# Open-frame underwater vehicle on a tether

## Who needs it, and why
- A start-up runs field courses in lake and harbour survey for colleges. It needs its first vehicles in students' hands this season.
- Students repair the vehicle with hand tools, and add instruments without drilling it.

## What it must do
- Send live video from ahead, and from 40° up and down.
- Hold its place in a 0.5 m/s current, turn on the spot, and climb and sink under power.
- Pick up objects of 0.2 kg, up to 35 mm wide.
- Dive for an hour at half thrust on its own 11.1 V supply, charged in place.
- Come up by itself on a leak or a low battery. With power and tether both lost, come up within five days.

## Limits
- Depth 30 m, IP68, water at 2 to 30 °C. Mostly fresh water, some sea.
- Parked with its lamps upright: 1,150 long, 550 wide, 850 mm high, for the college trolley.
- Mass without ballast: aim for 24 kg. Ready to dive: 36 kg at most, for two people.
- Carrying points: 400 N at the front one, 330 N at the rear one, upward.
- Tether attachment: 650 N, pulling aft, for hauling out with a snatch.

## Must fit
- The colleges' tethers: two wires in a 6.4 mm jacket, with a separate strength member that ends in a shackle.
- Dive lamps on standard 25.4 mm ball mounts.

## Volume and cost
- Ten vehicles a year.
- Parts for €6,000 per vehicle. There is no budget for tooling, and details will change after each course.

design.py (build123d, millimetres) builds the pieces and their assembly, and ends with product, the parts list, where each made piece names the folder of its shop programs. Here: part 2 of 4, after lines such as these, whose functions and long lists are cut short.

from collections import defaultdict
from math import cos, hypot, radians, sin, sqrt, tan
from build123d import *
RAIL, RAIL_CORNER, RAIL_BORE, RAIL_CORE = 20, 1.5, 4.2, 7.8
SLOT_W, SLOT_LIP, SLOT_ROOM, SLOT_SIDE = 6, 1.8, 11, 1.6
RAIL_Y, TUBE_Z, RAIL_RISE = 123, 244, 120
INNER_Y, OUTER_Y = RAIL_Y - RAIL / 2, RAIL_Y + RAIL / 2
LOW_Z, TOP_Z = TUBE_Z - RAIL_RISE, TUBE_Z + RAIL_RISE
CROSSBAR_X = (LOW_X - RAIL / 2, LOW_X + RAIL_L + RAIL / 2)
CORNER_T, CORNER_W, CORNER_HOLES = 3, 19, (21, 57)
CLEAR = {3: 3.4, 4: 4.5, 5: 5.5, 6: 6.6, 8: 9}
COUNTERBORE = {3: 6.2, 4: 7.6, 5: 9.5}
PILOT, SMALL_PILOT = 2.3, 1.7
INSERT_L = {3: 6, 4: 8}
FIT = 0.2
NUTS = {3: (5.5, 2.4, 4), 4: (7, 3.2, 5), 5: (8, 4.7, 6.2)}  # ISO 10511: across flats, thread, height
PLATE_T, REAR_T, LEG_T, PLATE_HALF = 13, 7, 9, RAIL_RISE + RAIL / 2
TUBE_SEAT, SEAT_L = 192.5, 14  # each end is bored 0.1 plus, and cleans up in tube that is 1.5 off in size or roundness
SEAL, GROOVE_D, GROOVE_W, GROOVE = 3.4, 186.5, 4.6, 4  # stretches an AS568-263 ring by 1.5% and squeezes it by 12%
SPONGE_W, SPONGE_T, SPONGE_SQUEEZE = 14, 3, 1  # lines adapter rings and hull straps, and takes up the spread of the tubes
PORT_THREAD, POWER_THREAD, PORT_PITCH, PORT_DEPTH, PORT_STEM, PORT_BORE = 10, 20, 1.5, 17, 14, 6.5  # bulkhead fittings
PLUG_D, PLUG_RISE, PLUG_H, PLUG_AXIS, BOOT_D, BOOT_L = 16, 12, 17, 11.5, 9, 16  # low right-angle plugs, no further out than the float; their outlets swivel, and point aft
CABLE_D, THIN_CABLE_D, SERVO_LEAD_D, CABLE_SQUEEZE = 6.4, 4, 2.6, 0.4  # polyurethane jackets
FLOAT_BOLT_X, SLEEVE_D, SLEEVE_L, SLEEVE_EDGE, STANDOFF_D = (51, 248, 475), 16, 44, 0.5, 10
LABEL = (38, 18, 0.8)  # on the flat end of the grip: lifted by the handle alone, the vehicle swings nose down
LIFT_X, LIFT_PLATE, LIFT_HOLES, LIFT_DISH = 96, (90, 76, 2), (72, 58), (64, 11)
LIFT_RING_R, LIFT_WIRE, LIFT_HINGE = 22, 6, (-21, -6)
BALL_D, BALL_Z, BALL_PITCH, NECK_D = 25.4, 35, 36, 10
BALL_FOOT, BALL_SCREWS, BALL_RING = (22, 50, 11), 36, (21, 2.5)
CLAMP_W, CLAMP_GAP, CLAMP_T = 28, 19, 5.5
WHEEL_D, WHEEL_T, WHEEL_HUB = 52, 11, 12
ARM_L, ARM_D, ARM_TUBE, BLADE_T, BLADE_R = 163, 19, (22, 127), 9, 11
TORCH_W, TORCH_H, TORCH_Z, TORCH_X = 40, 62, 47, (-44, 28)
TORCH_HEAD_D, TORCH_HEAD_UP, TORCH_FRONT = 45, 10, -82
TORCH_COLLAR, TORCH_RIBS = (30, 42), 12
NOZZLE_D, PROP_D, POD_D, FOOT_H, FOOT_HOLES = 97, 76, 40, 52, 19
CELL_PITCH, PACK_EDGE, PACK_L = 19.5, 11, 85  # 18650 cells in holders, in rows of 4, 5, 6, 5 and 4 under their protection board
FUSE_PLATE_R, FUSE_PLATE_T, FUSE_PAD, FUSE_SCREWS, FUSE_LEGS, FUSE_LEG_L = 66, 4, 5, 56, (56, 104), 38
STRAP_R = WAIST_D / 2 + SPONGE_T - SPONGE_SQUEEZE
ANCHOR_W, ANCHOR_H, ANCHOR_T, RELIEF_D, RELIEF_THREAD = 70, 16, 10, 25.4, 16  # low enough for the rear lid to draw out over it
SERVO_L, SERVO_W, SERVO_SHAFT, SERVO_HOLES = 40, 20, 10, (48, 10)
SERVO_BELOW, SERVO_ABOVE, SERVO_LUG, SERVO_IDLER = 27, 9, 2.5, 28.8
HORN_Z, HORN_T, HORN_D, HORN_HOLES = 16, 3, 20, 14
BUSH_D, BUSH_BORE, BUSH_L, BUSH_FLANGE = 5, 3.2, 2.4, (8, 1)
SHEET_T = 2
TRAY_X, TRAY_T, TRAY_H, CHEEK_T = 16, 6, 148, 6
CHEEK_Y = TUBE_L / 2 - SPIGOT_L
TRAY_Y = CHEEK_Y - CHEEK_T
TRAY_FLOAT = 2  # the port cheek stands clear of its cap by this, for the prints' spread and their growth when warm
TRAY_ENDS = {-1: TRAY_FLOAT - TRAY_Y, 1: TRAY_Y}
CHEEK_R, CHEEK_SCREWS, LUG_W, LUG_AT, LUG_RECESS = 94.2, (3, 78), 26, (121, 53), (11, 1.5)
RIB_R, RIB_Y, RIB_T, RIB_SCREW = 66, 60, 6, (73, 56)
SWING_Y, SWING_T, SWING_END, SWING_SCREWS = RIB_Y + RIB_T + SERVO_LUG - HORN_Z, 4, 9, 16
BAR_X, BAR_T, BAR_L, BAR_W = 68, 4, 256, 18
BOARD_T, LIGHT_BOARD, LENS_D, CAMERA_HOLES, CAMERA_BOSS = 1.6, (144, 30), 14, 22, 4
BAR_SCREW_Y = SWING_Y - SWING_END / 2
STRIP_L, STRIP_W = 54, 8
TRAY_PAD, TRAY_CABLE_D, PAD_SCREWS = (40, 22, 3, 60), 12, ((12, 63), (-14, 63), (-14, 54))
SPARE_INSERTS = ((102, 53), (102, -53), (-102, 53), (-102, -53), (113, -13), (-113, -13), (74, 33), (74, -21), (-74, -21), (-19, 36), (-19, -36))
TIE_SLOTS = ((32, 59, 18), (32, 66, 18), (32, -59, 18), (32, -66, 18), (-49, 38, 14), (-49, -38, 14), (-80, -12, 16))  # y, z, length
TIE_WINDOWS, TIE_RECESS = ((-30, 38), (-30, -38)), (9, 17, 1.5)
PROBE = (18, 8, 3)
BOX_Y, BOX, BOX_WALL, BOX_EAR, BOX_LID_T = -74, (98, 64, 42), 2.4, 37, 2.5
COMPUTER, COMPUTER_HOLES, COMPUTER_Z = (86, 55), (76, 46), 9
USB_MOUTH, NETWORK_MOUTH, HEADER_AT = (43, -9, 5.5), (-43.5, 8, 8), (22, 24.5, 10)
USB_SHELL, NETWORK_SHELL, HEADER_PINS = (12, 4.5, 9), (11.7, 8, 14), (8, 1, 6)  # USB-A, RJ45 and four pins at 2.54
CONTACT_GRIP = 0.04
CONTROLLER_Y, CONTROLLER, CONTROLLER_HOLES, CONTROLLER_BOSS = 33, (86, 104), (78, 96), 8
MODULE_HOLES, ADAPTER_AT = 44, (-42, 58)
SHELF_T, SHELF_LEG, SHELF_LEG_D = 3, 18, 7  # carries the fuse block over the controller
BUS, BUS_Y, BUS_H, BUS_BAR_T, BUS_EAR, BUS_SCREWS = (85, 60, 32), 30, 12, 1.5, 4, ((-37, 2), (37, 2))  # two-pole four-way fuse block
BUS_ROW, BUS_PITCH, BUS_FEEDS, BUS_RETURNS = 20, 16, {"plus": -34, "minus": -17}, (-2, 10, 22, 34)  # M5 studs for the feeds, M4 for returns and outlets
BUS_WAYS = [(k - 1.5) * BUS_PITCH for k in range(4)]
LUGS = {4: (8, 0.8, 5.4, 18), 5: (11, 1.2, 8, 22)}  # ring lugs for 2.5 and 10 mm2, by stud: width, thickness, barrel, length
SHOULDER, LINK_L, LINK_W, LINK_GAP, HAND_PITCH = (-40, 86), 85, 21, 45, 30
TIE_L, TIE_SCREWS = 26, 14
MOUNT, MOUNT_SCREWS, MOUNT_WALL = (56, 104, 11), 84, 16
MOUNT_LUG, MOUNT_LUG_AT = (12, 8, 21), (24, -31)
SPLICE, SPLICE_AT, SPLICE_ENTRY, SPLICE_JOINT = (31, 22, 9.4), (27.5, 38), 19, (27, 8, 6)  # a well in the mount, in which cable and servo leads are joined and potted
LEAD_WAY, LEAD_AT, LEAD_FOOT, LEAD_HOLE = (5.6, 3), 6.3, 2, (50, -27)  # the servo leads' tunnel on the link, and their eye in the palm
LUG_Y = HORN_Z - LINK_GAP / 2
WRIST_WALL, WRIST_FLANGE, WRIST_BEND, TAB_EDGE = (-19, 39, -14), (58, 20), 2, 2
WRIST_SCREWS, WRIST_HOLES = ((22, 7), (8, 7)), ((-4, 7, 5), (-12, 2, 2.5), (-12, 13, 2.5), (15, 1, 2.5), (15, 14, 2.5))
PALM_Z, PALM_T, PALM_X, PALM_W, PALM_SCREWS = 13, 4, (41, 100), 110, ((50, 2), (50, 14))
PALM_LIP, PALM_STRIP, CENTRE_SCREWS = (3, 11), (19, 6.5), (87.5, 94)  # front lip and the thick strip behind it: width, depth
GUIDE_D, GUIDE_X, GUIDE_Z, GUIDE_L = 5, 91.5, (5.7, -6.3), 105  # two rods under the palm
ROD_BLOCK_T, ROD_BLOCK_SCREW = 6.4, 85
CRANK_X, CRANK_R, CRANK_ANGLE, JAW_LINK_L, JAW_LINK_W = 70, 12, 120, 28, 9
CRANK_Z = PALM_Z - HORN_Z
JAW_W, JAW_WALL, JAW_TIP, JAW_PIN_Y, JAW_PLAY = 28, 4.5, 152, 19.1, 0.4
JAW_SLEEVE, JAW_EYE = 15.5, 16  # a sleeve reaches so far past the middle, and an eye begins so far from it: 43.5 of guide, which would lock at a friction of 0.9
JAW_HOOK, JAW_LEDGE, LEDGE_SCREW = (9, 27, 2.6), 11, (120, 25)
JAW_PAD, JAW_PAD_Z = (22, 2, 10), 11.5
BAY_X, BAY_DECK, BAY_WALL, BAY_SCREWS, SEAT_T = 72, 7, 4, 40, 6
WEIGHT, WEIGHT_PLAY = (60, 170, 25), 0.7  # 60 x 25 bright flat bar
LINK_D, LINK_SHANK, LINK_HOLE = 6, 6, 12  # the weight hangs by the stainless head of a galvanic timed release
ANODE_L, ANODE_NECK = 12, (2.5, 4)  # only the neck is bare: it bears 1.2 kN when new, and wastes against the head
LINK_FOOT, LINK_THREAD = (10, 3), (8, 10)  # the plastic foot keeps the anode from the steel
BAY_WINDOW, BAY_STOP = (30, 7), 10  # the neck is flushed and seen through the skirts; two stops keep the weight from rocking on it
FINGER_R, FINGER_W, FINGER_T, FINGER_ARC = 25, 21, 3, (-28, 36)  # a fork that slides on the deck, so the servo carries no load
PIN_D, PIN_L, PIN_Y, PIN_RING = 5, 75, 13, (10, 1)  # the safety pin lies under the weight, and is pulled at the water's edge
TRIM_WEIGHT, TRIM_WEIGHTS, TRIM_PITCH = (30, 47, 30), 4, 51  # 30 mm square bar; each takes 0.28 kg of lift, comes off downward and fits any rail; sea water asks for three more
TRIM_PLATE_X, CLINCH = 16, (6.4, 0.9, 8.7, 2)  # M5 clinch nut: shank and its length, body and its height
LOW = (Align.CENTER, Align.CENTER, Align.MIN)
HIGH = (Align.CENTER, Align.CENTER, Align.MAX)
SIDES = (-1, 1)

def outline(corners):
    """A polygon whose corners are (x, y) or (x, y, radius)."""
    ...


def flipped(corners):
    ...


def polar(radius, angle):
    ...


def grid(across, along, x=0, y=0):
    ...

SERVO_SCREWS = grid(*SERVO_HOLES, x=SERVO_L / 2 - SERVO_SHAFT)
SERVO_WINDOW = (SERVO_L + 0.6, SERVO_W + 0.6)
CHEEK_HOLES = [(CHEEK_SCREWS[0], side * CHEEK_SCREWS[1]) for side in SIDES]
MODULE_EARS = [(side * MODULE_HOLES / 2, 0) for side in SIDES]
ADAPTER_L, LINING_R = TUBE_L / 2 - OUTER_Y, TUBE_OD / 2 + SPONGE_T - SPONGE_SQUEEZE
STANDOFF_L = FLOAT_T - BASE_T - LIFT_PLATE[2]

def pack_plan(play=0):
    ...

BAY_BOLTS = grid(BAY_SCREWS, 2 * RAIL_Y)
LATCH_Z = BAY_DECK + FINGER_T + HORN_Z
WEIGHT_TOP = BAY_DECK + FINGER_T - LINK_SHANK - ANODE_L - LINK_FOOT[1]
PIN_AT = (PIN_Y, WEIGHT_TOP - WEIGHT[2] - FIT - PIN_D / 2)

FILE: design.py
def make_ballast_bay():
    """A deck across the lower rails. Two skirts and two ribs below steady the weight; on top, a seat holds the latch servo over its finger."""
    inner, skirt, depth = WEIGHT[0] / 2 + WEIGHT_PLAY, INNER_Y - LEG_T - 6, 1.5 * PIN_D - PIN_AT[1]
    half, seat, back = inner + BAY_WALL, LATCH_Z - SERVO_LUG, FINGER_R + SERVO_W / 2 + 8
    near, far, rib = -SERVO_SHAFT - 9, SERVO_L - SERVO_SHAFT + 12, 7 - WEIGHT_TOP
    with BuildPart() as bay:
        with BuildSketch():
            RectangleRounded(2 * half, 2 * OUTER_Y - 1, 4)
            add(outline([(0, near - 14), (back, near - 14, 4), (back, far, 2), (0, far)]))
        extrude(amount=BAY_DECK)
        for x in (-half, inner):
            extrude(Plane.YZ.offset(x) * outline([(-skirt, 0), (-skirt, -rib), (-30, -depth, 10), (30, -depth, 10), (skirt, -rib), (skirt, 0)]), BAY_WALL)
        with BuildSketch(Plane.YZ):
            with Locations((0, -1 - BAY_WINDOW[1] / 2)):
                SlotOverall(*BAY_WINDOW)
        extrude(amount=half, both=True, mode=Mode.SUBTRACT)
        with GridLocations(0, WEIGHT[1] + 2 * WEIGHT_PLAY + BAY_WALL, 1, 2):
            Box(2 * inner, BAY_WALL, rib, align=HIGH)
        with GridLocations(0, WEIGHT[1] + 2 * WEIGHT_PLAY - BAY_STOP, 1, 2):
            Box(BAY_STOP, BAY_STOP, -WEIGHT_TOP - WEIGHT_PLAY, align=HIGH)
        extrude(outline([(back - BAY_WALL, -4), (back, -4), (back, far, 2), (FINGER_R - 14, far, 2), (FINGER_R - 14, far - BAY_WALL), (back - BAY_WALL, far - BAY_WALL)]), seat)
        with BuildSketch(Plane.XY.offset(seat)):
            add(outline([(FINGER_R - 14, near, 2), (back, near, 2), (back, far, 2), (FINGER_R - 14, far, 2)]))
            with Locations((FINGER_R, SERVO_L / 2 - SERVO_SHAFT)):
                Rectangle(*SERVO_WINDOW[::-1], mode=Mode.SUBTRACT)
            with Locations(*[(FINGER_R + v, u) for u, v in SERVO_SCREWS]):
                Circle(PILOT / 2, mode=Mode.SUBTRACT)
        extrude(amount=-SEAT_T)
        with Locations((FINGER_R, 0, BAY_DECK)):
            Cylinder(HORN_HOLES / 2 + 4, 2.5, align=HIGH, mode=Mode.SUBTRACT)  # room for the horn's screws
            with GridLocations(0, HORN_HOLES, 1, 2):
                Cylinder(CLEAR[6] / 2, BAY_DECK, align=HIGH, mode=Mode.SUBTRACT)
        with Locations((0, 0)):
            Hole(LINK_HOLE / 2)
        with Locations(*BAY_BOLTS):
            Hole(CLEAR[5] / 2)
        with Locations(Plane((0, *PIN_AT), z_dir=(1, 0, 0))):
            Hole((PIN_D + FIT) / 2)
    return bay.part


def make_latch_finger():
    """Turns about the origin; the link stands at the end of its slot, on the x axis."""
    start, end = FINGER_ARC
    with BuildPart() as finger:
        with BuildSketch():
            Circle(FINGER_R + FINGER_W / 2)
            add(outline([(0, 0), polar(3 * FINGER_R, start), polar(3 * FINGER_R, end)]), mode=Mode.INTERSECT)
            Circle(HORN_D / 2 + 3)
            SlotArc(CenterArc((0, 0), FINGER_R, 0, 2 * start, mode=Mode.PRIVATE), CLEAR[LINK_D], mode=Mode.SUBTRACT)
            with GridLocations(0, HORN_HOLES, 1, 2):
                Circle(CLEAR[3] / 2, mode=Mode.SUBTRACT)
        extrude(amount=FINGER_T)
    return finger.part


def make_drop_weight():
    """Its top is z = 0."""
    with BuildPart() as weight:
        Box(*WEIGHT, align=HIGH)
        CounterBoreHole(6.8 / 2, LINK_THREAD[0] / 2, LINK_THREAD[1] + 2, LINK_THREAD[1] + 5)
    return weight.part


def make_trim_weight():
    with BuildPart() as weight:
        Box(*TRIM_WEIGHT, align=LOW)
        Hole(CLEAR[5] / 2)
    return weight.part


TRIM_HOLES = [(0, (k - (TRIM_WEIGHTS - 1) / 2) * TRIM_PITCH) for k in range(TRIM_WEIGHTS)]


def make_trim_plate():
    """Lies across the lower rails; the trim weights hang under it, each on one screw that is reached from between the skids."""
    with BuildPart() as plate:
        with BuildSketch():
            RectangleRounded(TRIM_WEIGHT[0], 2 * OUTER_Y - 1, 3)
            with GridLocations(0, 2 * RAIL_Y, 1, 2):
                Circle(CLEAR[5] / 2, mode=Mode.SUBTRACT)
            with Locations(*TRIM_HOLES):
                Circle(CLINCH[0] / 2, mode=Mode.SUBTRACT)
        extrude(amount=CORNER_T)
    return plate.part


# ---------------------------------------------------------------- tray and camera

LUG_HOLES, RIB_HOLES = grid(2 * LUG_AT[0] - TRAY_FLOAT, 2 * LUG_AT[1], TRAY_FLOAT / 2), grid(2 * RIB_SCREW[0], 2 * RIB_SCREW[1])
BOX_HOLES = [(BOX_Y, side * BOX_EAR) for side in SIDES]
CONTROLLER_SCREWS = grid(*CONTROLLER_HOLES, CONTROLLER_Y)
MODULE_SCREWS = [(ADAPTER_AT[0] + u, ADAPTER_AT[1]) for u, _ in MODULE_EARS]
PAD_HOLES = [*PAD_SCREWS, *flipped(PAD_SCREWS)]


def make_tray():
    """Its front is z = 0; the electronics lie on its back."""
    length, width, height, rise = TRAY_PAD
    with BuildPart() as tray:
        with BuildSketch():
            with Locations((TRAY_FLOAT / 2, 0)):
                RectangleRounded(2 * TRAY_Y - TRAY_FLOAT - FIT, TRAY_H, 3)
            with Locations(*[(end - 8 * side, 0) for side, end in TRAY_ENDS.items()]):
                Rectangle(8, 44, mode=Mode.SUBTRACT)
            for y, z, slot in TIE_SLOTS:
                with Locations((y, z)):
                    Rectangle(slot, 2, mode=Mode.SUBTRACT)
            with Locations(*TIE_WINDOWS):
                Rectangle(5, 14, mode=Mode.SUBTRACT)
        extrude(amount=TRAY_T)
        with Locations(*TIE_WINDOWS):
            Box(*TIE_RECESS, align=LOW, mode=Mode.SUBTRACT)
        with GridLocations(0, 2 * rise, 1, 2):
            Box(length, width, height, align=HIGH)
            Hole(TRAY_CABLE_D / 2)
        with Locations(*[(x, y, TRAY_T) for x, y in CONTROLLER_SCREWS]):
            Cylinder(4, CONTROLLER_BOSS, align=LOW)
            Cylinder(4 / 2, CONTROLLER_BOSS, align=LOW, mode=Mode.SUBTRACT)
        with Locations(*LUG_HOLES, *RIB_HOLES, *BOX_HOLES, *MODULE_SCREWS, *SPARE_INSERTS):
            Hole(4 / 2)
        with Locations(*[Plane((x, y, -height), z_dir=(0, 0, -1)) for x, y in PAD_HOLES]):
            CounterBoreHole(SMALL_PILOT / 2, 5 / 2, 1, 8.2)
    return tray.part


def make_tray_cheek():
    """Rides in the tube's bore; its face against the cap is z = 0."""
    with BuildPart() as cheek:
        with BuildSketch():
            Circle(CHEEK_R)
            split(bisect_by=Plane.YZ.offset(-6))
            with BuildSketch(mode=Mode.SUBTRACT):
                Circle(CHEEK_R - 8)
                split(bisect_by=Plane.YZ.offset(TRAY_X + TRAY_T + 4))
            with Locations(*CHEEK_HOLES):
                Circle(CLEAR[4] / 2, mode=Mode.SUBTRACT)
        extrude(amount=CHEEK_T)
        with Locations(*[(TRAY_X - 3, side * LUG_AT[1], CHEEK_T) for side in SIDES]):
            Box(6, LUG_W, LUG_W, align=LOW)
        with Locations(*[Plane((TRAY_X - 6, side * LUG_AT[1], CHEEK_Y - LUG_AT[0]), z_dir=(-1, 0, 0)) for side in SIDES]):
            CounterBoreHole(CLEAR[3] / 2, LUG_RECESS[0] / 2, LUG_RECESS[1])
    return cheek.part


def rib(servo):
    """A D-shaped rib about the tilt axis. The pivot rib has a plain hole, the servo rib a window; the outer face is z = 0."""
    with BuildPart() as part:
        with BuildSketch():
            Circle(RIB_R)
            split(bisect_by=Plane.YZ, keep=Keep.BOTTOM)
            Rectangle(TRAY_X, 2 * RIB_R, align=(Align.MIN, Align.CENTER))
        extrude(amount=-RIB_T)
        with Locations(*[(TRAY_X - 3, side * RIB_SCREW[1]) for side in SIDES]):
            Box(6, 16, 13, align=LOW)
        with Locations(*[Plane((TRAY_X, side * RIB_SCREW[1], RIB_SCREW[0] - RIB_Y - RIB_T), z_dir=(1, 0, 0)) for side in SIDES]):
            Hole(CLEAR[3] / 2)
        if servo:
            with Locations((0, SERVO_L / 2 - SERVO_SHAFT)):
                Box(*SERVO_WINDOW[::-1], 2 * RIB_T, mode=Mode.SUBTRACT)
            with Locations(*[(y, x) for x, y in SERVO_SCREWS]):
                Hole(PILOT / 2)
        else:
            Hole(4 / 2)
    return part.part


def make_servo_rib():
    return rib(True)


def make_pivot_rib():
    return rib(False)


PIVOT_Y = RIB_Y - FIT


def swing_arm(driven):
    """Points along -x from the tilt axis; its outer face is z = 0. The idle arm runs on a bush in its hub."""
    with BuildPart() as arm:
        with BuildSketch():
            Circle(11)
            add(outline([(0, -8), (0, 8), (-BAR_X + 14, 8), (-BAR_X + 8, 13), (-BAR_X, 13), (-BAR_X, -13), (-BAR_X + 8, -13), (-BAR_X + 14, -8)]))
        extrude(amount=SWING_T)
        end = SWING_END if driven else SWING_END + PIVOT_Y - SWING_Y
        with Locations((-BAR_X + 4, 0)):
            Box(8, 26, end, align=LOW)
        with Locations(*[Plane((-BAR_X, side * SWING_SCREWS / 2, end - SWING_END / 2), z_dir=(-1, 0, 0)) for side in SIDES]):
            Hole(PILOT / 2, 8)
        if driven:
            with GridLocations(0, HORN_HOLES, 1, 2):
                Hole(CLEAR[3] / 2)
        else:
            with Locations((0, 0, SWING_T)):
                CounterBoreHole((BUSH_D + FIT) / 2, BUSH_FLANGE[0] / 2 + 0.5, SWING_T - SHEET_T)
    return arm.part


def make_drive_arm():
    return swing_arm(True)


def make_idle_arm():
    return swing_arm(False)


BAR_SCREWS = grid(2 * BAR_SCREW_Y, SWING_SCREWS)
CAMERA_SCREWS = [(side * CAMERA_HOLES / 2, side * CAMERA_HOLES / 2) for side in SIDES]


def make_light_bar():
    """Its back is z = 0. The light board and strips lie on its front, the camera on two bosses behind."""
    with BuildPart() as bar:
        with BuildSketch():
            RectangleRounded(BAR_L, BAR_W, 2)
            RectangleRounded(*LIGHT_BOARD, 1)
            Circle(LENS_D / 2 + 0.5, mode=Mode.SUBTRACT)
            with Locations(*BAR_SCREWS):
                Circle(CLEAR[3] / 2, mode=Mode.SUBTRACT)
        extrude(amount=BAR_T)
        with Locations(*CAMERA_SCREWS):
            Cylinder(3, CAMERA_BOSS, align=HIGH)
            with Locations((0, 0, -CAMERA_BOSS)):
                Cylinder(SMALL_PILOT / 2, 6.5, align=LOW, mode=Mode.SUBTRACT)
    return bar.part


def make_light_board():
    with BuildPart() as board:
        with BuildSketch():
            Rectangle(*LIGHT_BOARD)
            Circle(LENS_D / 2 + 1, mode=Mode.SUBTRACT)
            with Locations(*BAR_SCREWS):
                Circle(3.2 / 2, mode=Mode.SUBTRACT)
        extrude(amount=BOARD_T)
    return board.part


def make_controller_board():
    with BuildPart() as board:
        with BuildSketch():
            Rectangle(*CONTROLLER)
            with GridLocations(*CONTROLLER_HOLES, 2, 2):
                Circle(3.2 / 2, mode=Mode.SUBTRACT)
        extrude(amount=BOARD_T)
    return board.part


def make_fuse_shelf():
    """Stands on the controller's corners, under its screws; its top is z = 0."""
    middle = BUS_Y - CONTROLLER_Y
    with BuildPart() as shelf:
        with BuildSketch():
            with Locations((middle, 0)):
                RectangleRounded(*BUS[:2], 3)
            with GridLocations(CONTROLLER_HOLES[0], 0, 2, 1):
                SlotCenterToCenter(CONTROLLER_HOLES[1], SHELF_LEG_D, rotation=90)
            with Locations((middle, 0)):
                RectangleRounded(BUS[0] - 30, BUS[1] - 20, 5, mode=Mode.SUBTRACT)
            with Locations(*[(middle + u, v) for u, v in BUS_SCREWS]):
                Circle(CLEAR[3] / 2, mode=Mode.SUBTRACT)
        extrude(amount=-SHELF_T)
        with GridLocations(*CONTROLLER_HOLES, 2, 2):
            Cylinder(SHELF_LEG_D / 2, SHELF_T + SHELF_LEG, align=HIGH)
            Hole(CLEAR[3] / 2)
    return shelf.part


def box_plan():
    with BuildSketch() as plan:
        RectangleRounded(*BOX[:2], 4)
        SlotOverall(2 * BOX_EAR + 9, 9, rotation=90)
        with GridLocations(0, 2 * BOX_EAR, 1, 2):
            Circle(CLEAR[3] / 2, mode=Mode.SUBTRACT)
    return plan.sketch


def make_computer_box():
    length, width, height = BOX
    with BuildPart() as box:
        extrude(box_plan(), height)
        with BuildSketch(Plane.XY.offset(BOX_WALL)):
            RectangleRounded(length - 2 * BOX_WALL, width - 2 * BOX_WALL, 1.6)
        extrude(amount=height, mode=Mode.SUBTRACT)
        with Locations((0, 0, COMPUTER_Z + 1)):
            Box(length + 2, 36, height, align=LOW, mode=Mode.SUBTRACT)  # plugs at both ends
        with GridLocations(*COMPUTER_HOLES, 2, 2):
            Cylinder(3.5, COMPUTER_Z, align=LOW)
            with Locations((0, 0, COMPUTER_Z)):
                Hole(PILOT / 2)
    return box.part


def make_box_lid():
    with BuildPart() as lid:
        with BuildSketch():
            add(box_plan())
            with GridLocations(9, 0, 8, 1):
                SlotOverall(36, 4, rotation=90, mode=Mode.SUBTRACT)
        extrude(amount=BOX_LID_T)
    return lid.part


# ---------------------------------------------------------------- gripper

def make_gripper_mount():
    """Bolted under the front crossbar; the shoulder servo lies between its two posts, and a lug guards its horn."""
    length, width, thick = MOUNT
    x, z = SHOULDER[0] - CROSSBAR_X[0], SHOULDER[1] - LOW_Z + RAIL / 2
    middle, front, back = x + SERVO_L / 2 - SERVO_SHAFT, -RAIL / 2 - 3, length - RAIL / 2
    with BuildPart() as mount:
        extrude(outline([(front, -width / 2, 2), (RAIL / 2 + 4, -width / 2, 4), (back, -22, 4), (back, width / 2, 4), (front, width / 2, 2)]), -thick)
        with Locations((middle, LUG_Y + MOUNT_WALL / 2, -thick)):
            with GridLocations(SERVO_WINDOW[0] + 8, 0, 2, 1):
                Box(8, MOUNT_WALL, SERVO_W / 2 - z - thick, align=HIGH)
        with Locations((*MOUNT_LUG_AT, -thick)):
            Box(*MOUNT_LUG, align=HIGH)
        with Locations(*[Plane((x + u, LUG_Y, z + v), z_dir=(0, -1, 0)) for u, v in SERVO_SCREWS]):
            Hole(PILOT / 2, MOUNT_WALL)
        with GridLocations(0, MOUNT_SCREWS, 1, 2):
            Hole(CLEAR[5] / 2)
        with Locations((*SPLICE_AT, -thick)):
            Box(*SPLICE, align=LOW, mode=Mode.SUBTRACT)
        with Locations(Plane((SPLICE_ENTRY, width / 2, -thick / 2), z_dir=(0, 1, 0))):
            Hole((CABLE_D + FIT) / 2, width / 2 - SPLICE_AT[1])
    return mount.part

def make_lead_clip():
    """Lies on the idle bar, under the link block's screws; the bar closes its tunnel round two servo leads."""
    (width, height), edge = LEAD_WAY, LINK_W / 2
    near, far, top = LEAD_AT - width / 2, LEAD_AT + width / 2, LEAD_FOOT + height
    with BuildPart() as clip:
        extrude(Plane.YZ * outline([(-4, 0), (near, 0), (near, height), (far, height), (far, 0), (edge, 0), (edge, top, 1), (near - 1.5, top, 1), (near - 1.5, LEAD_FOOT), (-4, LEAD_FOOT)]), TIE_L / 2 - 2, both=True)
        with Locations((0, 0, top)):
            with GridLocations(TIE_SCREWS, 0, 2, 1):
                CounterBoreHole(CLEAR[3] / 2, COUNTERBORE[3] / 2, height)
    return clip.part


def link_bar(holes, diameter):
    with BuildPart() as bar:
        with BuildSketch():
            SlotCenterToCenter(LINK_L, LINK_W)
            with GridLocations(TIE_SCREWS, 0, 2, 1):
                Circle(CLEAR[3] / 2, mode=Mode.SUBTRACT)
            with Locations(*holes):
                Circle(diameter / 2, mode=Mode.SUBTRACT)
        extrude(amount=SHEET_T / 2, both=True)
    return bar.part


def make_drive_bar():
    return link_bar([(end * LINK_L / 2 + side * HORN_HOLES / 2, 0) for end in SIDES for side in SIDES], CLEAR[3])


def make_idle_bar():
    return link_bar([(end * LINK_L / 2, 0) for end in SIDES], BUSH_D + FIT)


def make_link_block():
    """Ties the two bars together in the middle of the link."""
    with BuildPart() as block:
        with BuildSketch():
            RectangleRounded(TIE_L, LINK_W, 2)
            with GridLocations(TIE_SCREWS, 0, 2, 1):
                Circle(PILOT / 2, mode=Mode.SUBTRACT)
        extrude(amount=LINK_GAP / 2, both=True)
    return block.part


def make_pivot_bush():
    with BuildPart() as bush:
        Cylinder(BUSH_D / 2, BUSH_L, align=LOW)
        with Locations((0, 0, BUSH_L)):
            Cylinder(BUSH_FLANGE[0] / 2, BUSH_FLANGE[1], align=LOW)
        Hole(BUSH_BORE / 2)
    return bush.part


def make_wrist_bracket():
    """A wall round the wrist servo, bent over into a flange that carries the palm."""
    (back, front, bottom), (tab, edge) = WRIST_WALL, WRIST_FLANGE
    face, under = -LUG_Y, PALM_Z + PALM_T
    with BuildPart() as bracket:
        extrude(Plane.YZ.offset(back) * outline([(face, bottom), (face, under + SHEET_T, WRIST_BEND + SHEET_T), (-edge, under + SHEET_T), (-edge, under),
                                                 (face - SHEET_T, under, WRIST_BEND), (face - SHEET_T, bottom)]), front - back)
        extrude(Plane.XY.offset(under) * outline([(front, -edge), (tab, -edge, 3), (tab, TAB_EDGE, 2), (front, TAB_EDGE)]), SHEET_T)
        with BuildSketch(Plane.XZ):
            with Locations((SERVO_L / 2 - SERVO_SHAFT, 0)):
                Rectangle(*SERVO_WINDOW)
            with Locations(*SERVO_SCREWS):
                Circle(PILOT / 2)
        extrude(amount=-face, mode=Mode.SUBTRACT)
        with Locations(*flipped(PALM_SCREWS + WRIST_SCREWS)):
            Hole(CLEAR[3] / 2)
        for x, y, size in flipped(WRIST_HOLES):
            with Locations((x, y)):
                Hole(size / 2)
    return bracket.part


PALM_TOP, ROD_BLOCK_Y = PALM_Z + PALM_T, PALM_W / 2 - ROD_BLOCK_T
END_SCREWS = [(ROD_BLOCK_SCREW, side * (ROD_BLOCK_Y + ROD_BLOCK_T / 2)) for side in SIDES]


def make_palm():
    """Its underside is z = 0. A lip runs along its front edge, ahead of the guide rods."""
    (back, front), half = PALM_X, PALM_W / 2
    with BuildPart() as palm:
        with BuildSketch():
            add(outline([(back, -half, 34), (front, -half), (front, half), (back, half, 34)]))
            with Locations((CRANK_X, SERVO_SHAFT - SERVO_L / 2)):
                Rectangle(*SERVO_WINDOW[::-1], mode=Mode.SUBTRACT)
            with Locations((CRANK_X - 2, 33)):
                Circle(10, mode=Mode.SUBTRACT)
            with Locations(*flipped(PALM_SCREWS)):
                Circle(CLEAR[3] / 2, mode=Mode.SUBTRACT)
            with Locations(LEAD_HOLE):
                Circle(CLEAR[4] / 2, mode=Mode.SUBTRACT)
        extrude(amount=PALM_T)
        for width, depth in (PALM_LIP, PALM_STRIP):
            with Locations((front - width / 2, 0, PALM_T)):
                Box(width, PALM_W, depth, align=HIGH)
        with Locations(*[(CRANK_X + v, -u) for u, v in SERVO_SCREWS]):
            Cylinder(3.4, PALM_T + 3, align=LOW)
            Hole(CLEAR[3] / 2)
        with Locations(*END_SCREWS):
            Hole(CLEAR[3] / 2)
        with Locations(*[(x, 0) for x in CENTRE_SCREWS]):
            Hole(PILOT / 2)  # the screws here come out to flush silt from the rods
    return palm.part


def make_rod_block():
    """Holds the ends of both guide rods, under the palm and against its lip; its inner face is y = 0."""
    middle = sum(GUIDE_Z) / 2
    back, front, half = PALM_X[1] - PALM_STRIP[0], PALM_X[1] - PALM_LIP[0], PALM_TOP - PALM_STRIP[1] - middle
    with BuildPart() as block:
        with Locations(((back + front) / 2, ROD_BLOCK_T / 2)):
            Box(front - back, ROD_BLOCK_T, 2 * half)
        with Locations(*[Plane((GUIDE_X, 0, z - middle), z_dir=(0, -1, 0)) for z in GUIDE_Z]):
            CounterSinkHole((GUIDE_D + 0.1) / 2, GUIDE_D / 2 + 0.5, GUIDE_L / 2 - ROD_BLOCK_Y + 0.3, 90)
        with Locations((ROD_BLOCK_SCREW, ROD_BLOCK_T / 2)):
            Hole(PILOT / 2)
    return block.part


def make_guide_rod():
    with BuildPart() as rod:
        Cylinder(GUIDE_D / 2, GUIDE_L)
    return rod.part


def jaw(side):
    """Runs on one rod by a long sleeve, and on the other by a slotted eye. Its pad grips at y = 0, and a tail reaches back to the link's pin."""
    own, other = GUIDE_Z[::side]
    back, face, bore = GUIDE_X - JAW_WALL, JAW_PAD[1] / 2, GUIDE_D + FIT
    under, over = GUIDE_Z[1] - JAW_WALL, GUIDE_Z[0] + JAW_WALL
    front, behind, lip = PALM_X[1] + JAW_PLAY, PALM_X[1] - PALM_LIP[0] - JAW_PLAY, PALM_TOP - PALM_LIP[1] - JAW_PLAY
    root, hook = front + JAW_WALL, PALM_TOP + JAW_PLAY
    with BuildPart() as part:
        extrude(Plane.XZ.offset(-face) * outline([(back, under), (behind + 3, under), (root + 5, 3), (JAW_TIP, 6, 1), (JAW_TIP, PALM_TOP, 1), (front, PALM_TOP), (front, lip),
                                                  (behind, lip), (behind, over), (back, over)]), face - JAW_W)
        extrude(outline([(root + 18, JAW_W), (JAW_TIP, 10), (JAW_TIP, JAW_W)]), PALM_TOP, both=True, mode=Mode.SUBTRACT)
        extrude(Plane.XY.offset(JAW_LEDGE) * outline([(root + 1, JAW_W), (JAW_TIP, 7), (JAW_TIP, JAW_W)]), PALM_TOP, mode=Mode.SUBTRACT)
        extrude(Plane.XZ.offset(-JAW_HOOK[0]) * outline([(front, PALM_TOP), (root, PALM_TOP), (root, hook + JAW_HOOK[2], 1), (back, hook + JAW_HOOK[2]), (back, hook), (front, hook)]), JAW_HOOK[0] - JAW_HOOK[1])
        with Locations((GUIDE_X, 0, other)):
            Box(2 * (behind - GUIDE_X), 2 * JAW_EYE, 2 * (JAW_WALL + JAW_PLAY), mode=Mode.SUBTRACT)  # room for the other jaw's sleeve
        with Locations(Plane((GUIDE_X, -JAW_SLEEVE, own), z_dir=(0, 1, 0))):
            Cylinder(JAW_WALL - 0.1, JAW_SLEEVE + face, align=LOW)
            Hole(bore / 2)
        with BuildSketch(Plane.XZ):
            with Locations((GUIDE_X, other)):
                SlotCenterToCenter(0.6, bore, rotation=90)
        extrude(amount=-JAW_W, mode=Mode.SUBTRACT)
        with BuildSketch(Plane.XY.offset(CRANK_Z)):
            with Locations((CRANK_X, JAW_PIN_Y)):
                Circle(JAW_WALL)
            add(outline([(CRANK_X, JAW_PIN_Y - 3), (back, JAW_EYE), (back, JAW_W), (CRANK_X, JAW_PIN_Y + 4)]))
        extrude(amount=INSERT_L[3])
        with Locations((CRANK_X, JAW_PIN_Y)):
            Hole(4 / 2)
        with Locations(LEDGE_SCREW):
            Hole(PILOT / 2)
        with Locations((JAW_TIP - JAW_PAD[0] / 2, JAW_PAD[1] / 2)):
            Box(JAW_PAD[0], JAW_PAD[1], 2 * PALM_TOP + 2, mode=Mode.SUBTRACT)
        with Locations(*[Pos(JAW_TIP - JAW_PAD[0] - 4 * i, face) * Rot(0, 0, 45) for i in range(1, 6)]):
            Box(2, 2, PALM_TOP + 1, align=LOW, mode=Mode.SUBTRACT)  # serrations
        if side < 0:
            mirror(about=Plane.XZ, mode=Mode.REPLACE)
    return part.part


def make_port_jaw():
    return jaw(1)


def make_starboard_jaw():
    return jaw(-1)


def make_jaw_link():
    with BuildPart() as link:
        with BuildSketch():
            SlotCenterToCenter(JAW_LINK_L, JAW_LINK_W)
            with GridLocations(JAW_LINK_L, 0, 2, 1):
                Circle((BUSH_D + FIT) / 2, mode=Mode.SUBTRACT)
        extrude(amount=-SHEET_T)
    return link.part


# ---------------------------------------------------------------- standard parts

SOCKET_HEADS = {3: (5.5, 2.5), 4: (7, 3), 5: (8.5, 4), 6: (10, 5), 8: (13, 6)}  # ISO 4762: head, key
BUTTON_HEADS = {3: (5.7, 1.65, 2), 4: (7.6, 2.2, 2.5), 5: (9.5, 2.75, 3), 6: (10.5, 3.3, 4)}  # ISO 7380: head, height, key
PAN_HEADS = {2.2: (4.2, 1.8), 2.9: (5.5, 2.4)}  # head, height
WASHERS = {5: (10, 5.3, 1), 6: (12, 6.4, 1.6)}  # ISO 7089: outside, bore, thickness


def screw(d, length, head, height, dome, key=0):
    with BuildPart() as part:
        revolve(Plane.XZ * outline([(0, -length), (0.38 * d, -length), (d / 2, 0.12 * d - length), (d / 2, 0), (head / 2, 0), (head / 2, height - dome),
                                    (head / 2 - 0.4 * dome, height - 0.4 * dome), (head / 2 - dome, height), (0, height)]), Axis.Z)
        with BuildSketch(Plane.XY.offset(height)):
            if key:
                RegularPolygon(key / 2, 6, major_radius=False)
            else:
                Rectangle(head / 2, head / 8)
                Rectangle(head / 8, head / 2)
        extrude(amount=-0.55 * height, mode=Mode.SUBTRACT)
    return part.part


def make_socket_screw(d, length):
    return screw(d, length, SOCKET_HEADS[d][0], d, d / 10, SOCKET_HEADS[d][1])


def make_button_screw(d, length):
    head, height, key = BUTTON_HEADS[d]
    return screw(d, length, head, height, 0.85 * height, key)


def make_pan_screw(d, length):
    return screw(d, length, *PAN_HEADS[d], 0.4 * PAN_HEADS[d][1])


def make_lock_nut(d):
    flats, plain, tall = NUTS[d]
    with BuildPart() as nut:
        with BuildSketch():
            RegularPolygon(flats / 2, 6, major_radius=False)
        extrude(amount=plain)
        Cylinder(0.47 * flats, tall, align=LOW)
        Hole(d / 2)
    return nut.part


def make_wing_nut():
    with BuildPart() as nut:
        Cone(6, 4.8, 7.8, align=LOW)
        wing = [(4, 1.7), (15.5, 12.5, 1), (13, 15.6, 1), (10, 15.6, 1), (4, 7)]
        extrude(Plane.XZ * outline([*wing, *[(-c[0], *c[1:]) for c in wing[::-1]]]), 1.2, both=True)
        Hole(6 / 2)
    return nut.part


def ring(outside, inside, start, end):
    with BuildPart() as part:
        with BuildSketch(Plane.XY.offset(start)):
            Circle(outside / 2)
            Circle(inside / 2, mode=Mode.SUBTRACT)
        extrude(amount=end - start)
    return part.part


def make_insert(d):
    return ring(d + 1, d, -INSERT_L[d], 0)


def make_washer(d):
    return ring(*WASHERS[d][:2], 0, WASHERS[d][2])


def make_ring_standoff():
    return ring(STANDOFF_D, 5, 0, STANDOFF_L)


def make_square_ring():
    return ring(TUBE_SEAT, TUBE_SEAT - 2 * SEAL, -SEAL / 2, SEAL / 2)


def make_ring_lining():
    return ring(2 * LINING_R, 2 * (LINING_R - SPONGE_T), -SPONGE_W / 2, SPONGE_W / 2)


def make_jaw_pad():
    with BuildPart() as pad:
        Box(*JAW_PAD)
    return pad.part


def make_handle_label():
    with BuildPart() as label:
        Box(*LABEL, align=LOW)
    return label.part


def make_clinch_nut():
    shank, length, body, height = CLINCH
    with BuildPart() as nut:
        Cylinder(shank / 2, length, align=HIGH)
        Cylinder(body / 2, height, align=LOW)
        Hole(5 / 2)
    return nut.part


def make_splice_connector():
    with BuildPart() as connector:
        Box(*SPLICE_JOINT, align=HIGH)
    return connector.part


def make_splice_resin():
    """The floor of its well is z = 0."""
    with BuildPart() as resin:
        Box(*SPLICE, align=HIGH)
        Box(*SPLICE_JOINT, align=HIGH, mode=Mode.SUBTRACT)
    return resin.part


def make_link_head():
    """The release's cathode; its underside is z = 0."""
    with BuildPart() as head:
        Cylinder(LINK_HOLE / 2 - 1, LINK_D, align=LOW)
        chamfer(head.edges().sort_by(Axis.Z)[-1], 1.5)
        Cylinder(LINK_D / 2, LINK_SHANK, align=HIGH)
    return head.part


def make_corrosion_link():
    """The release's anode; its sealed ends aren't drawn inside head and foot."""
    neck, length = ANODE_NECK
    half = [(0, ANODE_L / 2), (LINK_D / 2, ANODE_L / 2), (LINK_D / 2, length / 2 + 2), (neck / 2, length / 2)]
    with BuildPart() as link:
        revolve(Plane.XZ * outline([*half, *flipped(half)[::-1]]), Axis.Z)
    return link.part


def make_link_foot():
    with BuildPart() as foot:
        with BuildSketch():
            RegularPolygon(LINK_FOOT[0] / 2, 6, major_radius=False)
        extrude(amount=LINK_FOOT[1])
        Cylinder(LINK_THREAD[0] / 2, LINK_THREAD[1], align=HIGH)
        chamfer(foot.edges().sort_by(Axis.Z)[0], 0.8)
    return foot.part


def make_safety_pin():
    # Its detent ball isn't drawn
    with BuildPart() as pin:
        revolve(Plane.XZ * outline([(0, -PIN_L), (1.5, -PIN_L), (PIN_D / 2, 1.5 - PIN_L), (PIN_D / 2, 0), (4, 0), (4, 8, 1), (0, 8)]), Axis.Z)
        with Locations(Plane((0, 0, PIN_RING[0] + 4), z_dir=(0, 1, 0))):
            Torus(*PIN_RING)
    return pin.part


def make_o_ring(bore, cord):
    with BuildPart() as seal:
        Torus((bore + cord) / 2, cord / 2)
    return seal.part


def make_strap_pad():
    with BuildPart() as pad:
        with BuildSketch(Plane.YZ):
            Circle(STRAP_R)
            Circle(STRAP_R - SPONGE_T, mode=Mode.SUBTRACT)
            split(bisect_by=Plane.XZ.offset(-SPONGE_W), keep=Keep.BOTTOM)
        extrude(amount=SPONGE_W / 2, both=True)
    return pad.part


def make_slot_nut():
    """M5 nut for slot 6; the rail's face is z = 0 and the slot runs along x. A sprung ball on the slot's floor keeps it where it is put."""
    half = [(SLOT_W / 2 - 0.1, -0.8), (SLOT_W / 2 - 0.1, -SLOT_LIP), (4.8, -SLOT_LIP), (4.8, -3.8), (3.5, -5.1)]
    with BuildPart() as nut:
        extrude(Plane.YZ.offset(-5) * outline([*half, *[(-y, z) for y, z in half[::-1]]]), 12.5)
        Hole(5 / 2)
        with Locations((5, 0, (RAIL_CORE - RAIL) / 2 + 1.52)):
            Sphere(1.5)
    return nut.part


def bulkhead(height, bore=0, knob=0, size=PORT_THREAD):
    """A threaded fitting with its O-ring under a hexagon head."""
    with BuildPart() as part:
        with BuildSketch():
            RegularPolygon(size / 2 + 2, 6, major_radius=False)
        extrude(amount=5)
        Cylinder(size / 2 + 1.5, height, align=LOW)
        Cylinder(size / 2, PORT_STEM, align=HIGH)
        if knob:
            with Locations((0, 0, height)):
                Cylinder(8, knob, align=LOW)
        if bore:
            Hole(bore / 2)
    return part.part


def make_penetrator():
    return bulkhead(12, bore=PORT_BORE)


def make_bulkhead_socket(size=PORT_THREAD):
    return bulkhead(PLUG_RISE, size=size)


def make_angled_plug(size=PORT_THREAD):
    """A locking sleeve over the socket's barrel, and a moulded boot that leads the cable off along x."""
    sleeve, barrel = (PLUG_D - PORT_THREAD + size) / 2, size / 2 + 1.5
    with BuildPart() as plug:
        revolve(Plane.XZ * outline([(0, 6), (sleeve, 6), (sleeve, PLUG_H, 2), (0, PLUG_H)]), Axis.Z)
        with BuildSketch(Plane.YZ):
            with Locations((0, PLUG_AXIS)):
                if size > PORT_THREAD:
                    SlotOverall(2 * sleeve - 4, BOOT_D)
                else:
                    Circle(BOOT_D / 2)
        extrude(amount=sleeve + BOOT_L)
        chamfer(plug.edges().group_by(Axis.X)[-1], 0.8)
        Cylinder(barrel, PLUG_RISE, align=LOW, mode=Mode.SUBTRACT)
    return plug.part


def make_charge_socket():
    return bulkhead(8, knob=14)


def make_depth_sensor():
    return bulkhead(8)


def make_battery_switch():
    return bulkhead(8, knob=10)


def make_vent_plug():
    with BuildPart() as plug:
        Cylinder(8, 4, align=LOW)
        chamfer(plug.edges().sort_by(Axis.Z)[-1], 1)
        Cylinder(PORT_THREAD / 2, 12, align=HIGH)
        with BuildSketch(Plane.XY.offset(4)):
            RegularPolygon(5 / 2, 6, major_radius=False)
        extrude(amount=-4, mode=Mode.SUBTRACT)
    return plug.part


def make_tether_socket():
    with BuildPart() as socket:
        revolve(Plane.XZ * outline([(0, -20), (RELIEF_THREAD / 2, -20), (RELIEF_THREAD / 2, 0), (RELIEF_D / 2, 0), (RELIEF_D / 2, 14, 2), (9, 14), (8, 24), (5, 24), (5, 16), (0, 16)]), Axis.Z)
    return socket.part


def make_socket_nut():
    with BuildPart() as nut:
        with BuildSketch():
            RegularPolygon(22 / 2, 6, major_radius=False)
            Circle(RELIEF_THREAD / 2, mode=Mode.SUBTRACT)
        extrude(amount=6)
    return nut.part


# Thruster: the water runs along +z, the foot faces +x

def make_thruster_nozzle():
    """The duct with its foot, and the tail cone on four vanes."""
    outer, throat, pod = NOZZLE_D / 2, PROP_D / 2 + 1, POD_D / 2
    with BuildPart() as nozzle:
        with BuildSketch(Plane.XZ):
            with BuildLine():
                lip = Spline((throat, -16), (41, -24), (45, -27.5), (outer, -21), tangents=((0, -1), (0, 1)))
                back = Spline(lip @ 1, (47, 0), (43, 17.5), tangents=((0, 1), (-0.3, 1)))
                Polyline(back @ 1, (41, 17.5), (throat, 4), lip @ 0)
            make_face()
        revolve(axis=Axis.Z)
        with BuildSketch(Plane.XZ):
            with BuildLine():
                cone = Spline((pod, 8), (14, 27), (0, 41), tangents=((0, 1), (-1, 0.6)))
                Polyline(cone @ 1, (0, 1.5), (pod, 1.5), cone @ 0)
            make_face()
        revolve(axis=Axis.Z)
        with PolarLocations(29.5, 4, 45):
            with Locations((0, 0, 10)):
                Box(23, 2, 11)
        with BuildSketch(Plane.YZ.offset(FOOT_H)):
            RectangleRounded(FOOT_HOLES + 10, FOOT_HOLES + 10, 5)
        extrude(amount=-11)
        with Locations(*[Plane((FOOT_H, y, z), z_dir=(1, 0, 0)) for y, z in grid(FOOT_HOLES, FOOT_HOLES)]):
            Hole(3 / 2, 7)
    return nozzle.part


def make_thruster_base():
    """Nose cone, motor base and bearing tube, on four swept arms."""
    pod = POD_D / 2
    with BuildPart() as base:
        with BuildSketch(Plane.XZ):
            with BuildLine():
                nose = Spline((0, -62), (14, -53), (pod, -36), tangents=((1, 0), (0, 1)))
                Polyline(nose @ 1, (pod, -21.5), (5, -21.5), (5, -6), (3.5, -6), (3.5, -29), (7, -29), (7, -37), (0, -37), nose @ 0)
            make_face()
        revolve(axis=Axis.Z)
        for angle in range(45, 360, 90):
            extrude(Rot(0, 0, angle) * (Plane.XZ * outline([(pod - 2, -35), (43, -26), (43, -20), (pod - 2, -23)])), 1.5, both=True)
        add(make_thruster_nozzle(), mode=Mode.SUBTRACT)
    return base.part


def make_thruster_stator():
    with BuildPart() as stator:
        with BuildSketch(Plane.XY.offset(-19)):
            Circle(13.5)
            with PolarLocations(11, 9):
                Rectangle(7, 2.4, mode=Mode.SUBTRACT)
            Circle(5, mode=Mode.SUBTRACT)
        extrude(amount=12)
    return stator.part


def make_thruster_bearing():
    return ring(7, 5.05, 0, 6)


def make_thruster_rotor():
    """Magnet ring, shaft and collar."""
    with BuildPart() as rotor:
        revolve(Plane.XZ * outline([(0, -35), (5.5, -35), (5.5, -29.2), (2.5, -29.2), (2.5, -5.8), (4.5, -5.8), (4.5, -5), (14, -5), (14, -20.5), (17.5, -20.5), (17.5, -2.5), (0, -2.5)]), Axis.Z)
    return rotor.part


def propeller(hand):
    with BuildPart() as blade:
        for radius, chord, pitch in ((15, 18, 46), (22, 26, 35), (29, 31, 27), (36, 24, 22)):
            with BuildSketch(Plane.YZ.offset(radius)):
                add(Pos(0, -10) * Rot(0, 0, pitch) * outline([(-chord / 2, -0.3), (0, -0.4), (chord / 2, -0.3), (chord / 2, 0.3), (0, 1.6), (-chord / 2, 0.3)]))
        loft()
    with BuildPart() as part:
        Cylinder(POD_D / 2, 20.5, align=HIGH)
        add([Rot(0, 0, 20 + 120 * i) * blade.part for i in range(3)])
        with Locations((0, 0, -2.5)):
            Cylinder(17.5, 20, align=HIGH, mode=Mode.SUBTRACT)
        if hand < 0:
            mirror(about=Plane.XZ, mode=Mode.REPLACE)
    return part.part


def make_right_propeller():
    return propeller(1)


def make_left_propeller():
    return propeller(-1)


# Servo: the output is on the z axis, the case runs toward +x

def servo_case(idler):
    middle = SERVO_L / 2 - SERVO_SHAFT
    with BuildPart() as case:
        with BuildSketch(Plane.XY.offset(-SERVO_BELOW)):
            with Locations((middle, 0)):
                RectangleRounded(SERVO_L, SERVO_W, 1.5)
        extrude(amount=SERVO_BELOW + SERVO_ABOVE)
        with BuildSketch():
            with Locations((middle, 0)):
                RectangleRounded(SERVO_HOLES[0] + 6, SERVO_W - 2, 1.5)
            with Locations(*SERVO_SCREWS):
                Circle(CLEAR[3] / 2, mode=Mode.SUBTRACT)
        extrude(amount=SERVO_LUG)
        Cylinder(5, SERVO_ABOVE + 2, align=LOW)
        with Locations((0, 0, SERVO_ABOVE + 2)):
            Hole(6.05 / 2, 8)
        with BuildSketch(Plane.XY.offset(5 - SERVO_BELOW)):
            with Locations((middle, 0)):
                Rectangle(*SERVO_WINDOW)
                RectangleRounded(SERVO_L - 0.6, SERVO_W - 0.6, 1.2, mode=Mode.SUBTRACT)
        extrude(amount=0.4, mode=Mode.SUBTRACT)  # seam of the bottom cover
        with Locations(*[(x, y, -SERVO_BELOW) for x, y in grid(SERVO_L - 6, SERVO_W - 6, middle)]):
            Cylinder(2, 1.2, align=LOW, mode=Mode.SUBTRACT)
            Cylinder(1.6, 1.2, align=LOW)  # heads of the cover's screws
        if idler:
            Cylinder(4.5, SERVO_IDLER, align=HIGH)
            with Locations((0, 0, -SERVO_IDLER)):
                Cylinder(3 / 2, 7, align=LOW, mode=Mode.SUBTRACT)
    return case.part


def make_servo():
    return servo_case(True)


def make_plain_servo():
    return servo_case(False)


def servo_output(length, width, holes):
    with BuildPart() as output:
        with BuildSketch(Plane.XY.offset(HORN_Z)):
            if length > width:
                SlotOverall(length, width)
            else:
                Circle(width / 2)
            with GridLocations(holes, 0, 2, 1):
                Circle(3 / 2, mode=Mode.SUBTRACT)
        extrude(amount=-HORN_T)
        with Locations((0, 0, HORN_Z - HORN_T)):
            Cylinder(6 / 2, 9.9, align=HIGH)
            Cylinder(4.5, 1.9, align=HIGH)
    return output.part


def make_servo_horn():
    return servo_output(HORN_D, HORN_D, HORN_HOLES)


def make_servo_crank():
    return servo_output(2 * CRANK_R + 8, 9, 2 * CRANK_R)


# Lamps and lift ring

def grooved_ball():
    """The groove round its middle takes the O-ring that the clamp grips."""
    with BuildPart() as ball:
        Sphere(BALL_D / 2)
        add(ring(2 * BALL_D, BALL_RING[0], -1.5, 1.5), mode=Mode.SUBTRACT)
    return ball.part


def make_ball_base():
    with BuildPart() as base:
        with BuildSketch():
            RectangleRounded(*BALL_FOOT[:2], 6)
            with GridLocations(0, BALL_SCREWS, 1, 2):
                Circle(CLEAR[5] / 2, mode=Mode.SUBTRACT)
        extrude(amount=BALL_FOOT[2])
        with Locations((0, 0, BALL_FOOT[2])):
            Cone(9, NECK_D / 2, 8, align=LOW)
        Cylinder(NECK_D / 2, BALL_Z, align=LOW)
        with Locations((0, 0, BALL_Z)):
            add(grooved_ball())
    return base.part


def make_clamp_plate():
    with BuildPart() as plate:
        with BuildSketch(Plane.YZ.offset(CLAMP_GAP / 2)):
            SlotCenterToCenter(BALL_PITCH, CLAMP_W, rotation=90)
            Circle(CLEAR[6] / 2, mode=Mode.SUBTRACT)
        extrude(amount=CLAMP_T)
        chamfer(plate.faces().sort_by(Axis.X)[-1].outer_wire().edges(), 1.5)
        with Locations(*[Plane((0, 0, side * BALL_PITCH / 2), z_dir=(1, 0, 0)) for side in SIDES]):
            Hole(7)
            Sphere(BALL_D / 2, mode=Mode.SUBTRACT)
        with Locations(Plane((CLAMP_GAP / 2, 9, 0), z_dir=(-1, 0, 0))):
            Cylinder(1.5, CLAMP_GAP + 3, align=LOW)  # guide pin into the other plate
        with Locations(Plane((CLAMP_GAP / 2, -9, 0), z_dir=(-1, 0, 0))):
            Hole(1.55, 4)
    return plate.part


def make_handwheel():
    with BuildPart() as wheel:
        Cylinder(7, WHEEL_HUB + WHEEL_T, align=LOW)
        with BuildSketch(Plane.XY.offset(WHEEL_HUB)):
            Circle(WHEEL_D / 2)
            with PolarLocations(WHEEL_D / 2 - 11, 6):
                Circle(6, mode=Mode.SUBTRACT)
        extrude(amount=WHEEL_T)
        chamfer(wheel.edges().filter_by(GeomType.CIRCLE).group_by(SortBy.RADIUS)[-1], 1)
        Hole(6 / 2)
    return wheel.part


def make_lamp_arm():
    start, end = ARM_TUBE
    with BuildPart() as arm:
        revolve(Plane.XZ * outline([(0, 0), (NECK_D / 2, 0), (NECK_D / 2, start - 2), (ARM_D / 2, start + 1), (ARM_D / 2, end - 1), (BLADE_T / 2 - 0.1, end + 2), (BLADE_T / 2 - 0.1, ARM_L - 14),
                                    (0, ARM_L - 14), (0, end - 10), (ARM_D / 2 - 2, end - 10), (ARM_D / 2 - 2, start + 10), (0, start + 10)]), Axis.Z)
        add(grooved_ball())
        for row in range(3):
            with Locations(*[Pos(0, 0, start + 16 + 9 * i + 4.5 * (row % 2)) * Rot(0, 0, 60 * row) * Rot(90, 0, 0) for i in range(8)]):
                Cylinder(2.4, ARM_D + 2, rotation=(0, 0, 90), mode=Mode.SUBTRACT)
        with BuildSketch(Plane.XZ):
            with Locations((0, ARM_L)):
                Circle(BLADE_R)
                Trapezoid(2 * BLADE_R - 2, 20, 75, rotation=180, align=(Align.CENTER, Align.MIN))
        extrude(amount=BLADE_T / 2, both=True)
        with Locations(Plane((0, 0, ARM_L), z_dir=(0, 1, 0))):
            Hole(CLEAR[6] / 2)
    return arm.part


TORCH_AXIS = Plane((TORCH_FRONT, 0, TORCH_HEAD_UP), z_dir=(1, 0, 0))


def make_torch():
    (front, back), (start, end), head = TORCH_X, TORCH_COLLAR, TORCH_HEAD_D / 2
    with BuildPart() as torch:
        with BuildSketch(Plane.YZ.offset(front)):
            SlotOverall(TORCH_H, TORCH_W, rotation=90)
        extrude(amount=back - front)
        fillet(torch.edges().group_by(Axis.X)[-1], 7)
        fillet(torch.edges().group_by(Axis.X)[0], 3)
        seam = [(head - 0.5, start - 1), (head - 1.3, start - 1), (head - 1.3, start)]
        section = outline([(0, 14), (17, 14), (17, 2), (16, 2), (16, 0), (head - 3, 0, 1), *seam, (head, start), (head, end), (TORCH_W / 2 - 3, 54), (0, 54)])
        revolve(TORCH_AXIS * (Plane.XZ * section), Axis(TORCH_AXIS.origin, TORCH_AXIS.z_dir))
        with Locations(TORCH_AXIS.offset(start + 1)):
            with PolarLocations(head, TORCH_RIBS, 15):
                Box(1.6, 2.5, end - start - 2, align=LOW)
        with Locations((back - 4, 0, 9 - TORCH_H / 2)):
            Box(12, 10, 9)  # lanyard lug
    return torch.part


def make_torch_reflector():
    with BuildPart() as dish:
        revolve(Plane.XZ * outline([(0, 6), (3, 6), (4, 11), (16, 2), (17, 2), (17, 14), (0, 14)]), Axis.Z)
    return dish.part


def make_lift_plate():
    length, width, thick = LIFT_PLATE
    with BuildPart() as plate:
        with BuildSketch():
            RectangleRounded(length, width, 4)
            with GridLocations(*LIFT_HOLES, 2, 2):
                Circle(CLEAR[5] / 2, mode=Mode.SUBTRACT)
        extrude(amount=-thick)
        Cylinder(LIFT_DISH[0] / 2, LIFT_DISH[1], align=HIGH)
        Hole(LIFT_DISH[0] / 2 - 1.5, LIFT_WIRE / 2 - LIFT_HINGE[1])
        extrude(Plane.XZ * outline([(-31, -10), (-15, -10), (-15, 0, 4), (-31, 0)]), 3.5, both=True)
        with Locations(Plane((LIFT_HINGE[0], 0, LIFT_HINGE[1]), z_dir=(0, 1, 0))):
            Cylinder(LIFT_WIRE / 2 + 0.35, 7, mode=Mode.SUBTRACT)
    return plate.part


def make_lift_ring():
    with BuildPart() as part:
        Torus(LIFT_RING_R, LIFT_WIRE / 2)
    return part.part


# Electrics

def module(length, width, height):
    """A potted module on a base with two screw holes."""
    with BuildPart() as part:
        with BuildSketch():
            RectangleRounded(MODULE_HOLES + 8, width, 3)
            with GridLocations(MODULE_HOLES, 0, 2, 1):
                Circle(CLEAR[3] / 2, mode=Mode.SUBTRACT)
        extrude(amount=2)
        with BuildSketch():
            RectangleRounded(length, width - 1, 2)
        extrude(amount=height)
    return part.part


def make_speed_controller():
    return module(34, 24, 9)


def make_tether_adapter():
    return module(35, 28, 14)


STUD_L = 8


def make_power_bus():
    """Four fuses lead from the plus bar, which is moulded in, to their outlets; a barrier stands between any two terminals of unlike voltage."""
    length, width, height = BUS
    lane = width / 2 - BUS_ROW + 8
    with BuildPart() as bus:
        with BuildSketch():
            RectangleRounded(length, width, 3)
        extrude(amount=BUS_H)
        with Locations((0, lane - width / 2, BUS_H)):
            Box(length, 2, 12, align=(Align.CENTER, Align.MIN, Align.MIN))
        with Locations((sum(BUS_FEEDS.values()) / 2, (lane - width) / 2, BUS_H), *[(k * BUS_PITCH, (width - lane) / 2, BUS_H) for k in range(-2, 3)]):
            Box(2, lane, 12, align=LOW)
        with Locations(*[(way, 1, BUS_H) for way in BUS_WAYS]):
            Box(5.5, 19, height - BUS_H, align=LOW)
        with Locations(*[(way, BUS_ROW, BUS_H) for way in BUS_WAYS]):
            Box(10, 10, BUS_BAR_T, align=LOW)
            Cylinder(4 / 2, BUS_BAR_T + STUD_L, align=LOW)
        with Locations(*[(u, v, BUS_H) for u, v in BUS_SCREWS]):
            CounterBoreHole(CLEAR[3] / 2, 4, BUS_H - BUS_EAR)
    return bus.part


def stud_bar(studs):
    """studs: place along the bar, and thread."""
    first, last = studs[0][0] - 6, studs[-1][0] + 6
    with BuildPart() as bar:
        with Locations(((first + last) / 2, 0)):
            Box(last - first, 12, BUS_BAR_T, align=LOW)
        for u, d in studs:
            with Locations((u, 0)):
                Cylinder(d / 2, BUS_BAR_T + STUD_L, align=LOW)
    return bar.part


PLUS_STUDS, MINUS_STUDS = [(BUS_FEEDS["plus"], 5)], [(BUS_FEEDS["minus"], 5), *[(u, 4) for u in BUS_RETURNS]]


def make_bus_bar():
    return stud_bar(MINUS_STUDS)


def make_feed_stud():
    return stud_bar(PLUS_STUDS)


def make_ring_lug(stud):
    """Its barrel points along x, and is drawn filled by its cable."""
    width, thick, barrel, length = LUGS[stud]
    with BuildPart() as lug:
        with BuildSketch():
            Circle(width / 2)
            Rectangle(length / 2 + 1, barrel - 1, align=(Align.MIN, Align.CENTER))
            Circle(stud / 2 + 0.15, mode=Mode.SUBTRACT)
        extrude(amount=thick)
        with Locations(Plane((length, 0, barrel / 2 + FIT), z_dir=(1, 0, 0))):
            Cylinder(barrel / 2, length / 2, align=HIGH)
    return lug.part


MOUTHS = {"USB": (Plane(USB_MOUTH, x_dir=(0, 1, 0), z_dir=(1, 0, 0)), USB_SHELL), "Network": (Plane(NETWORK_MOUTH, x_dir=(0, -1, 0), z_dir=(-1, 0, 0)), NETWORK_SHELL),
          "Header": (Plane(HEADER_AT), HEADER_PINS)}


def make_computer():
    with BuildPart() as board:
        with BuildSketch():
            RectangleRounded(*COMPUTER, 5)
            with GridLocations(*COMPUTER_HOLES, 2, 2):
                Circle(3.2 / 2, mode=Mode.SUBTRACT)
        extrude(amount=BOARD_T)
        with GridLocations(0, 2 * HEADER_AT[1], 1, 2):
            Box(58, 5, HEADER_AT[2], align=LOW)
        with Locations((NETWORK_MOUTH[0] + 21 / 2, NETWORK_MOUTH[1])):
            Box(21, 16, 15, align=LOW)
        with Locations((USB_MOUTH[0] - 14 / 2, USB_MOUTH[1])):
            Box(14, 14, 9, align=LOW)
        Box(15, 15, 3, align=LOW)
        for mouth, shell in MOUTHS.values():
            with Locations(mouth):
                Box(*shell, align=HIGH, mode=Mode.SUBTRACT)
    return board.part


def lead_plug(shell, body, rise=0):
    """The shell reaches into its socket along -z; an angled plug's body stands off to one side by rise."""
    with BuildPart() as plug:
        Box(shell[0] + CONTACT_GRIP, shell[1] + CONTACT_GRIP, shell[2], align=HIGH)
        with Locations((0, rise)):
            Box(*body, align=LOW)
    return plug.part


def make_usb_plug():
    return lead_plug(USB_SHELL, (16, 22, 15), 7)


def make_network_plug():
    return lead_plug(NETWORK_SHELL, (14, 22, 14), 6)


def make_header_plug():
    return lead_plug(HEADER_PINS, (10.2, 2.5, 14))

def make_camera():
    """Its board's front is z = 0."""
    with BuildPart() as camera:
        with BuildSketch():
            RectangleRounded(CAMERA_HOLES + 6, CAMERA_HOLES + 6, 2)
            with Locations(*CAMERA_SCREWS):
                Circle(2.4 / 2, mode=Mode.SUBTRACT)
        extrude(amount=-BOARD_T)
        Cylinder(LENS_D / 2, 21, align=LOW)
        with Locations((0, 0, 21)):
            Cone(3, 6, 1.5, align=HIGH, mode=Mode.SUBTRACT)
        with Locations((0, -9, -BOARD_T)):
            Box(10, 5, 5, align=HIGH)
    return camera.part


def make_led_strip():
    with BuildPart() as strip:
        Box(STRIP_L, STRIP_W, 0.6, align=LOW)
        with GridLocations(STRIP_L / 6, 0, 6, 1):
            Box(3.5, 2.8, 2, align=LOW)
    return strip.part


def make_leak_probe():
    with BuildPart() as probe:
        Box(*PROBE, align=LOW)
    return probe.part


def make_battery_pack():
    with BuildPart() as pack:
        extrude(pack_plan(), PACK_L)
        fillet(pack.edges().group_by(Axis.Z)[0] + pack.edges().group_by(Axis.Z)[-1], 2)
    return pack.part


def make_fuse_holder():
    with BuildPart() as holder:
        with BuildSketch():
            SlotCenterToCenter(FUSE_SCREWS, 12)
            with GridLocations(FUSE_SCREWS, 0, 2, 1):
                Circle(CLEAR[3] / 2, mode=Mode.SUBTRACT)
        extrude(amount=2)
        Box(44, 16, 14, align=LOW)
    return holder.part


# ---------------------------------------------------------------- where each copy stands, and the order of assembly

X, Y, Z = Vector(1, 0, 0), Vector(0, 1, 0), Vector(0, 0, 1)
places, slot_nuts, joins = defaultdict(list), defaultdict(list), []


def at(point, z=Z, x=None):
    return Plane(origin=point, z_dir=z, x_dir=x).location


def put(piece, place):
    """Adds a copy and gives its name."""
    places[piece].append(place)
    return f"{piece}-{len(places[piece])}"


def put_on(piece, frame, points, height, z=Z):
    return [put(piece, frame * at((x, y, height), z)) for x, y in points]


def way(frame, direction):
    return (frame * Pos(direction)).position - frame.position


def step(copies, direction, travel=60):
    return {"put": [copies] if isinstance(copies, str) else copies, "from": [round(v, 4) for v in direction], "travel": travel}


def axial(copies, travel=30):
    """Steps that bring screws, nuts and inserts in along their own axes."""
    batches = defaultdict(list)
    for name in copies:
        piece, number = name.rsplit("-", 1)
        batches[tuple(round(v, 4) for v in way(places[piece][int(number) - 1], Z))].append(name)
    return [step(names, direction, travel) for direction, names in batches.items()]


def group(name, first, *steps):
    return {"group": name, "steps": [{"put": [first] if isinstance(first, str) else first}, *steps]}
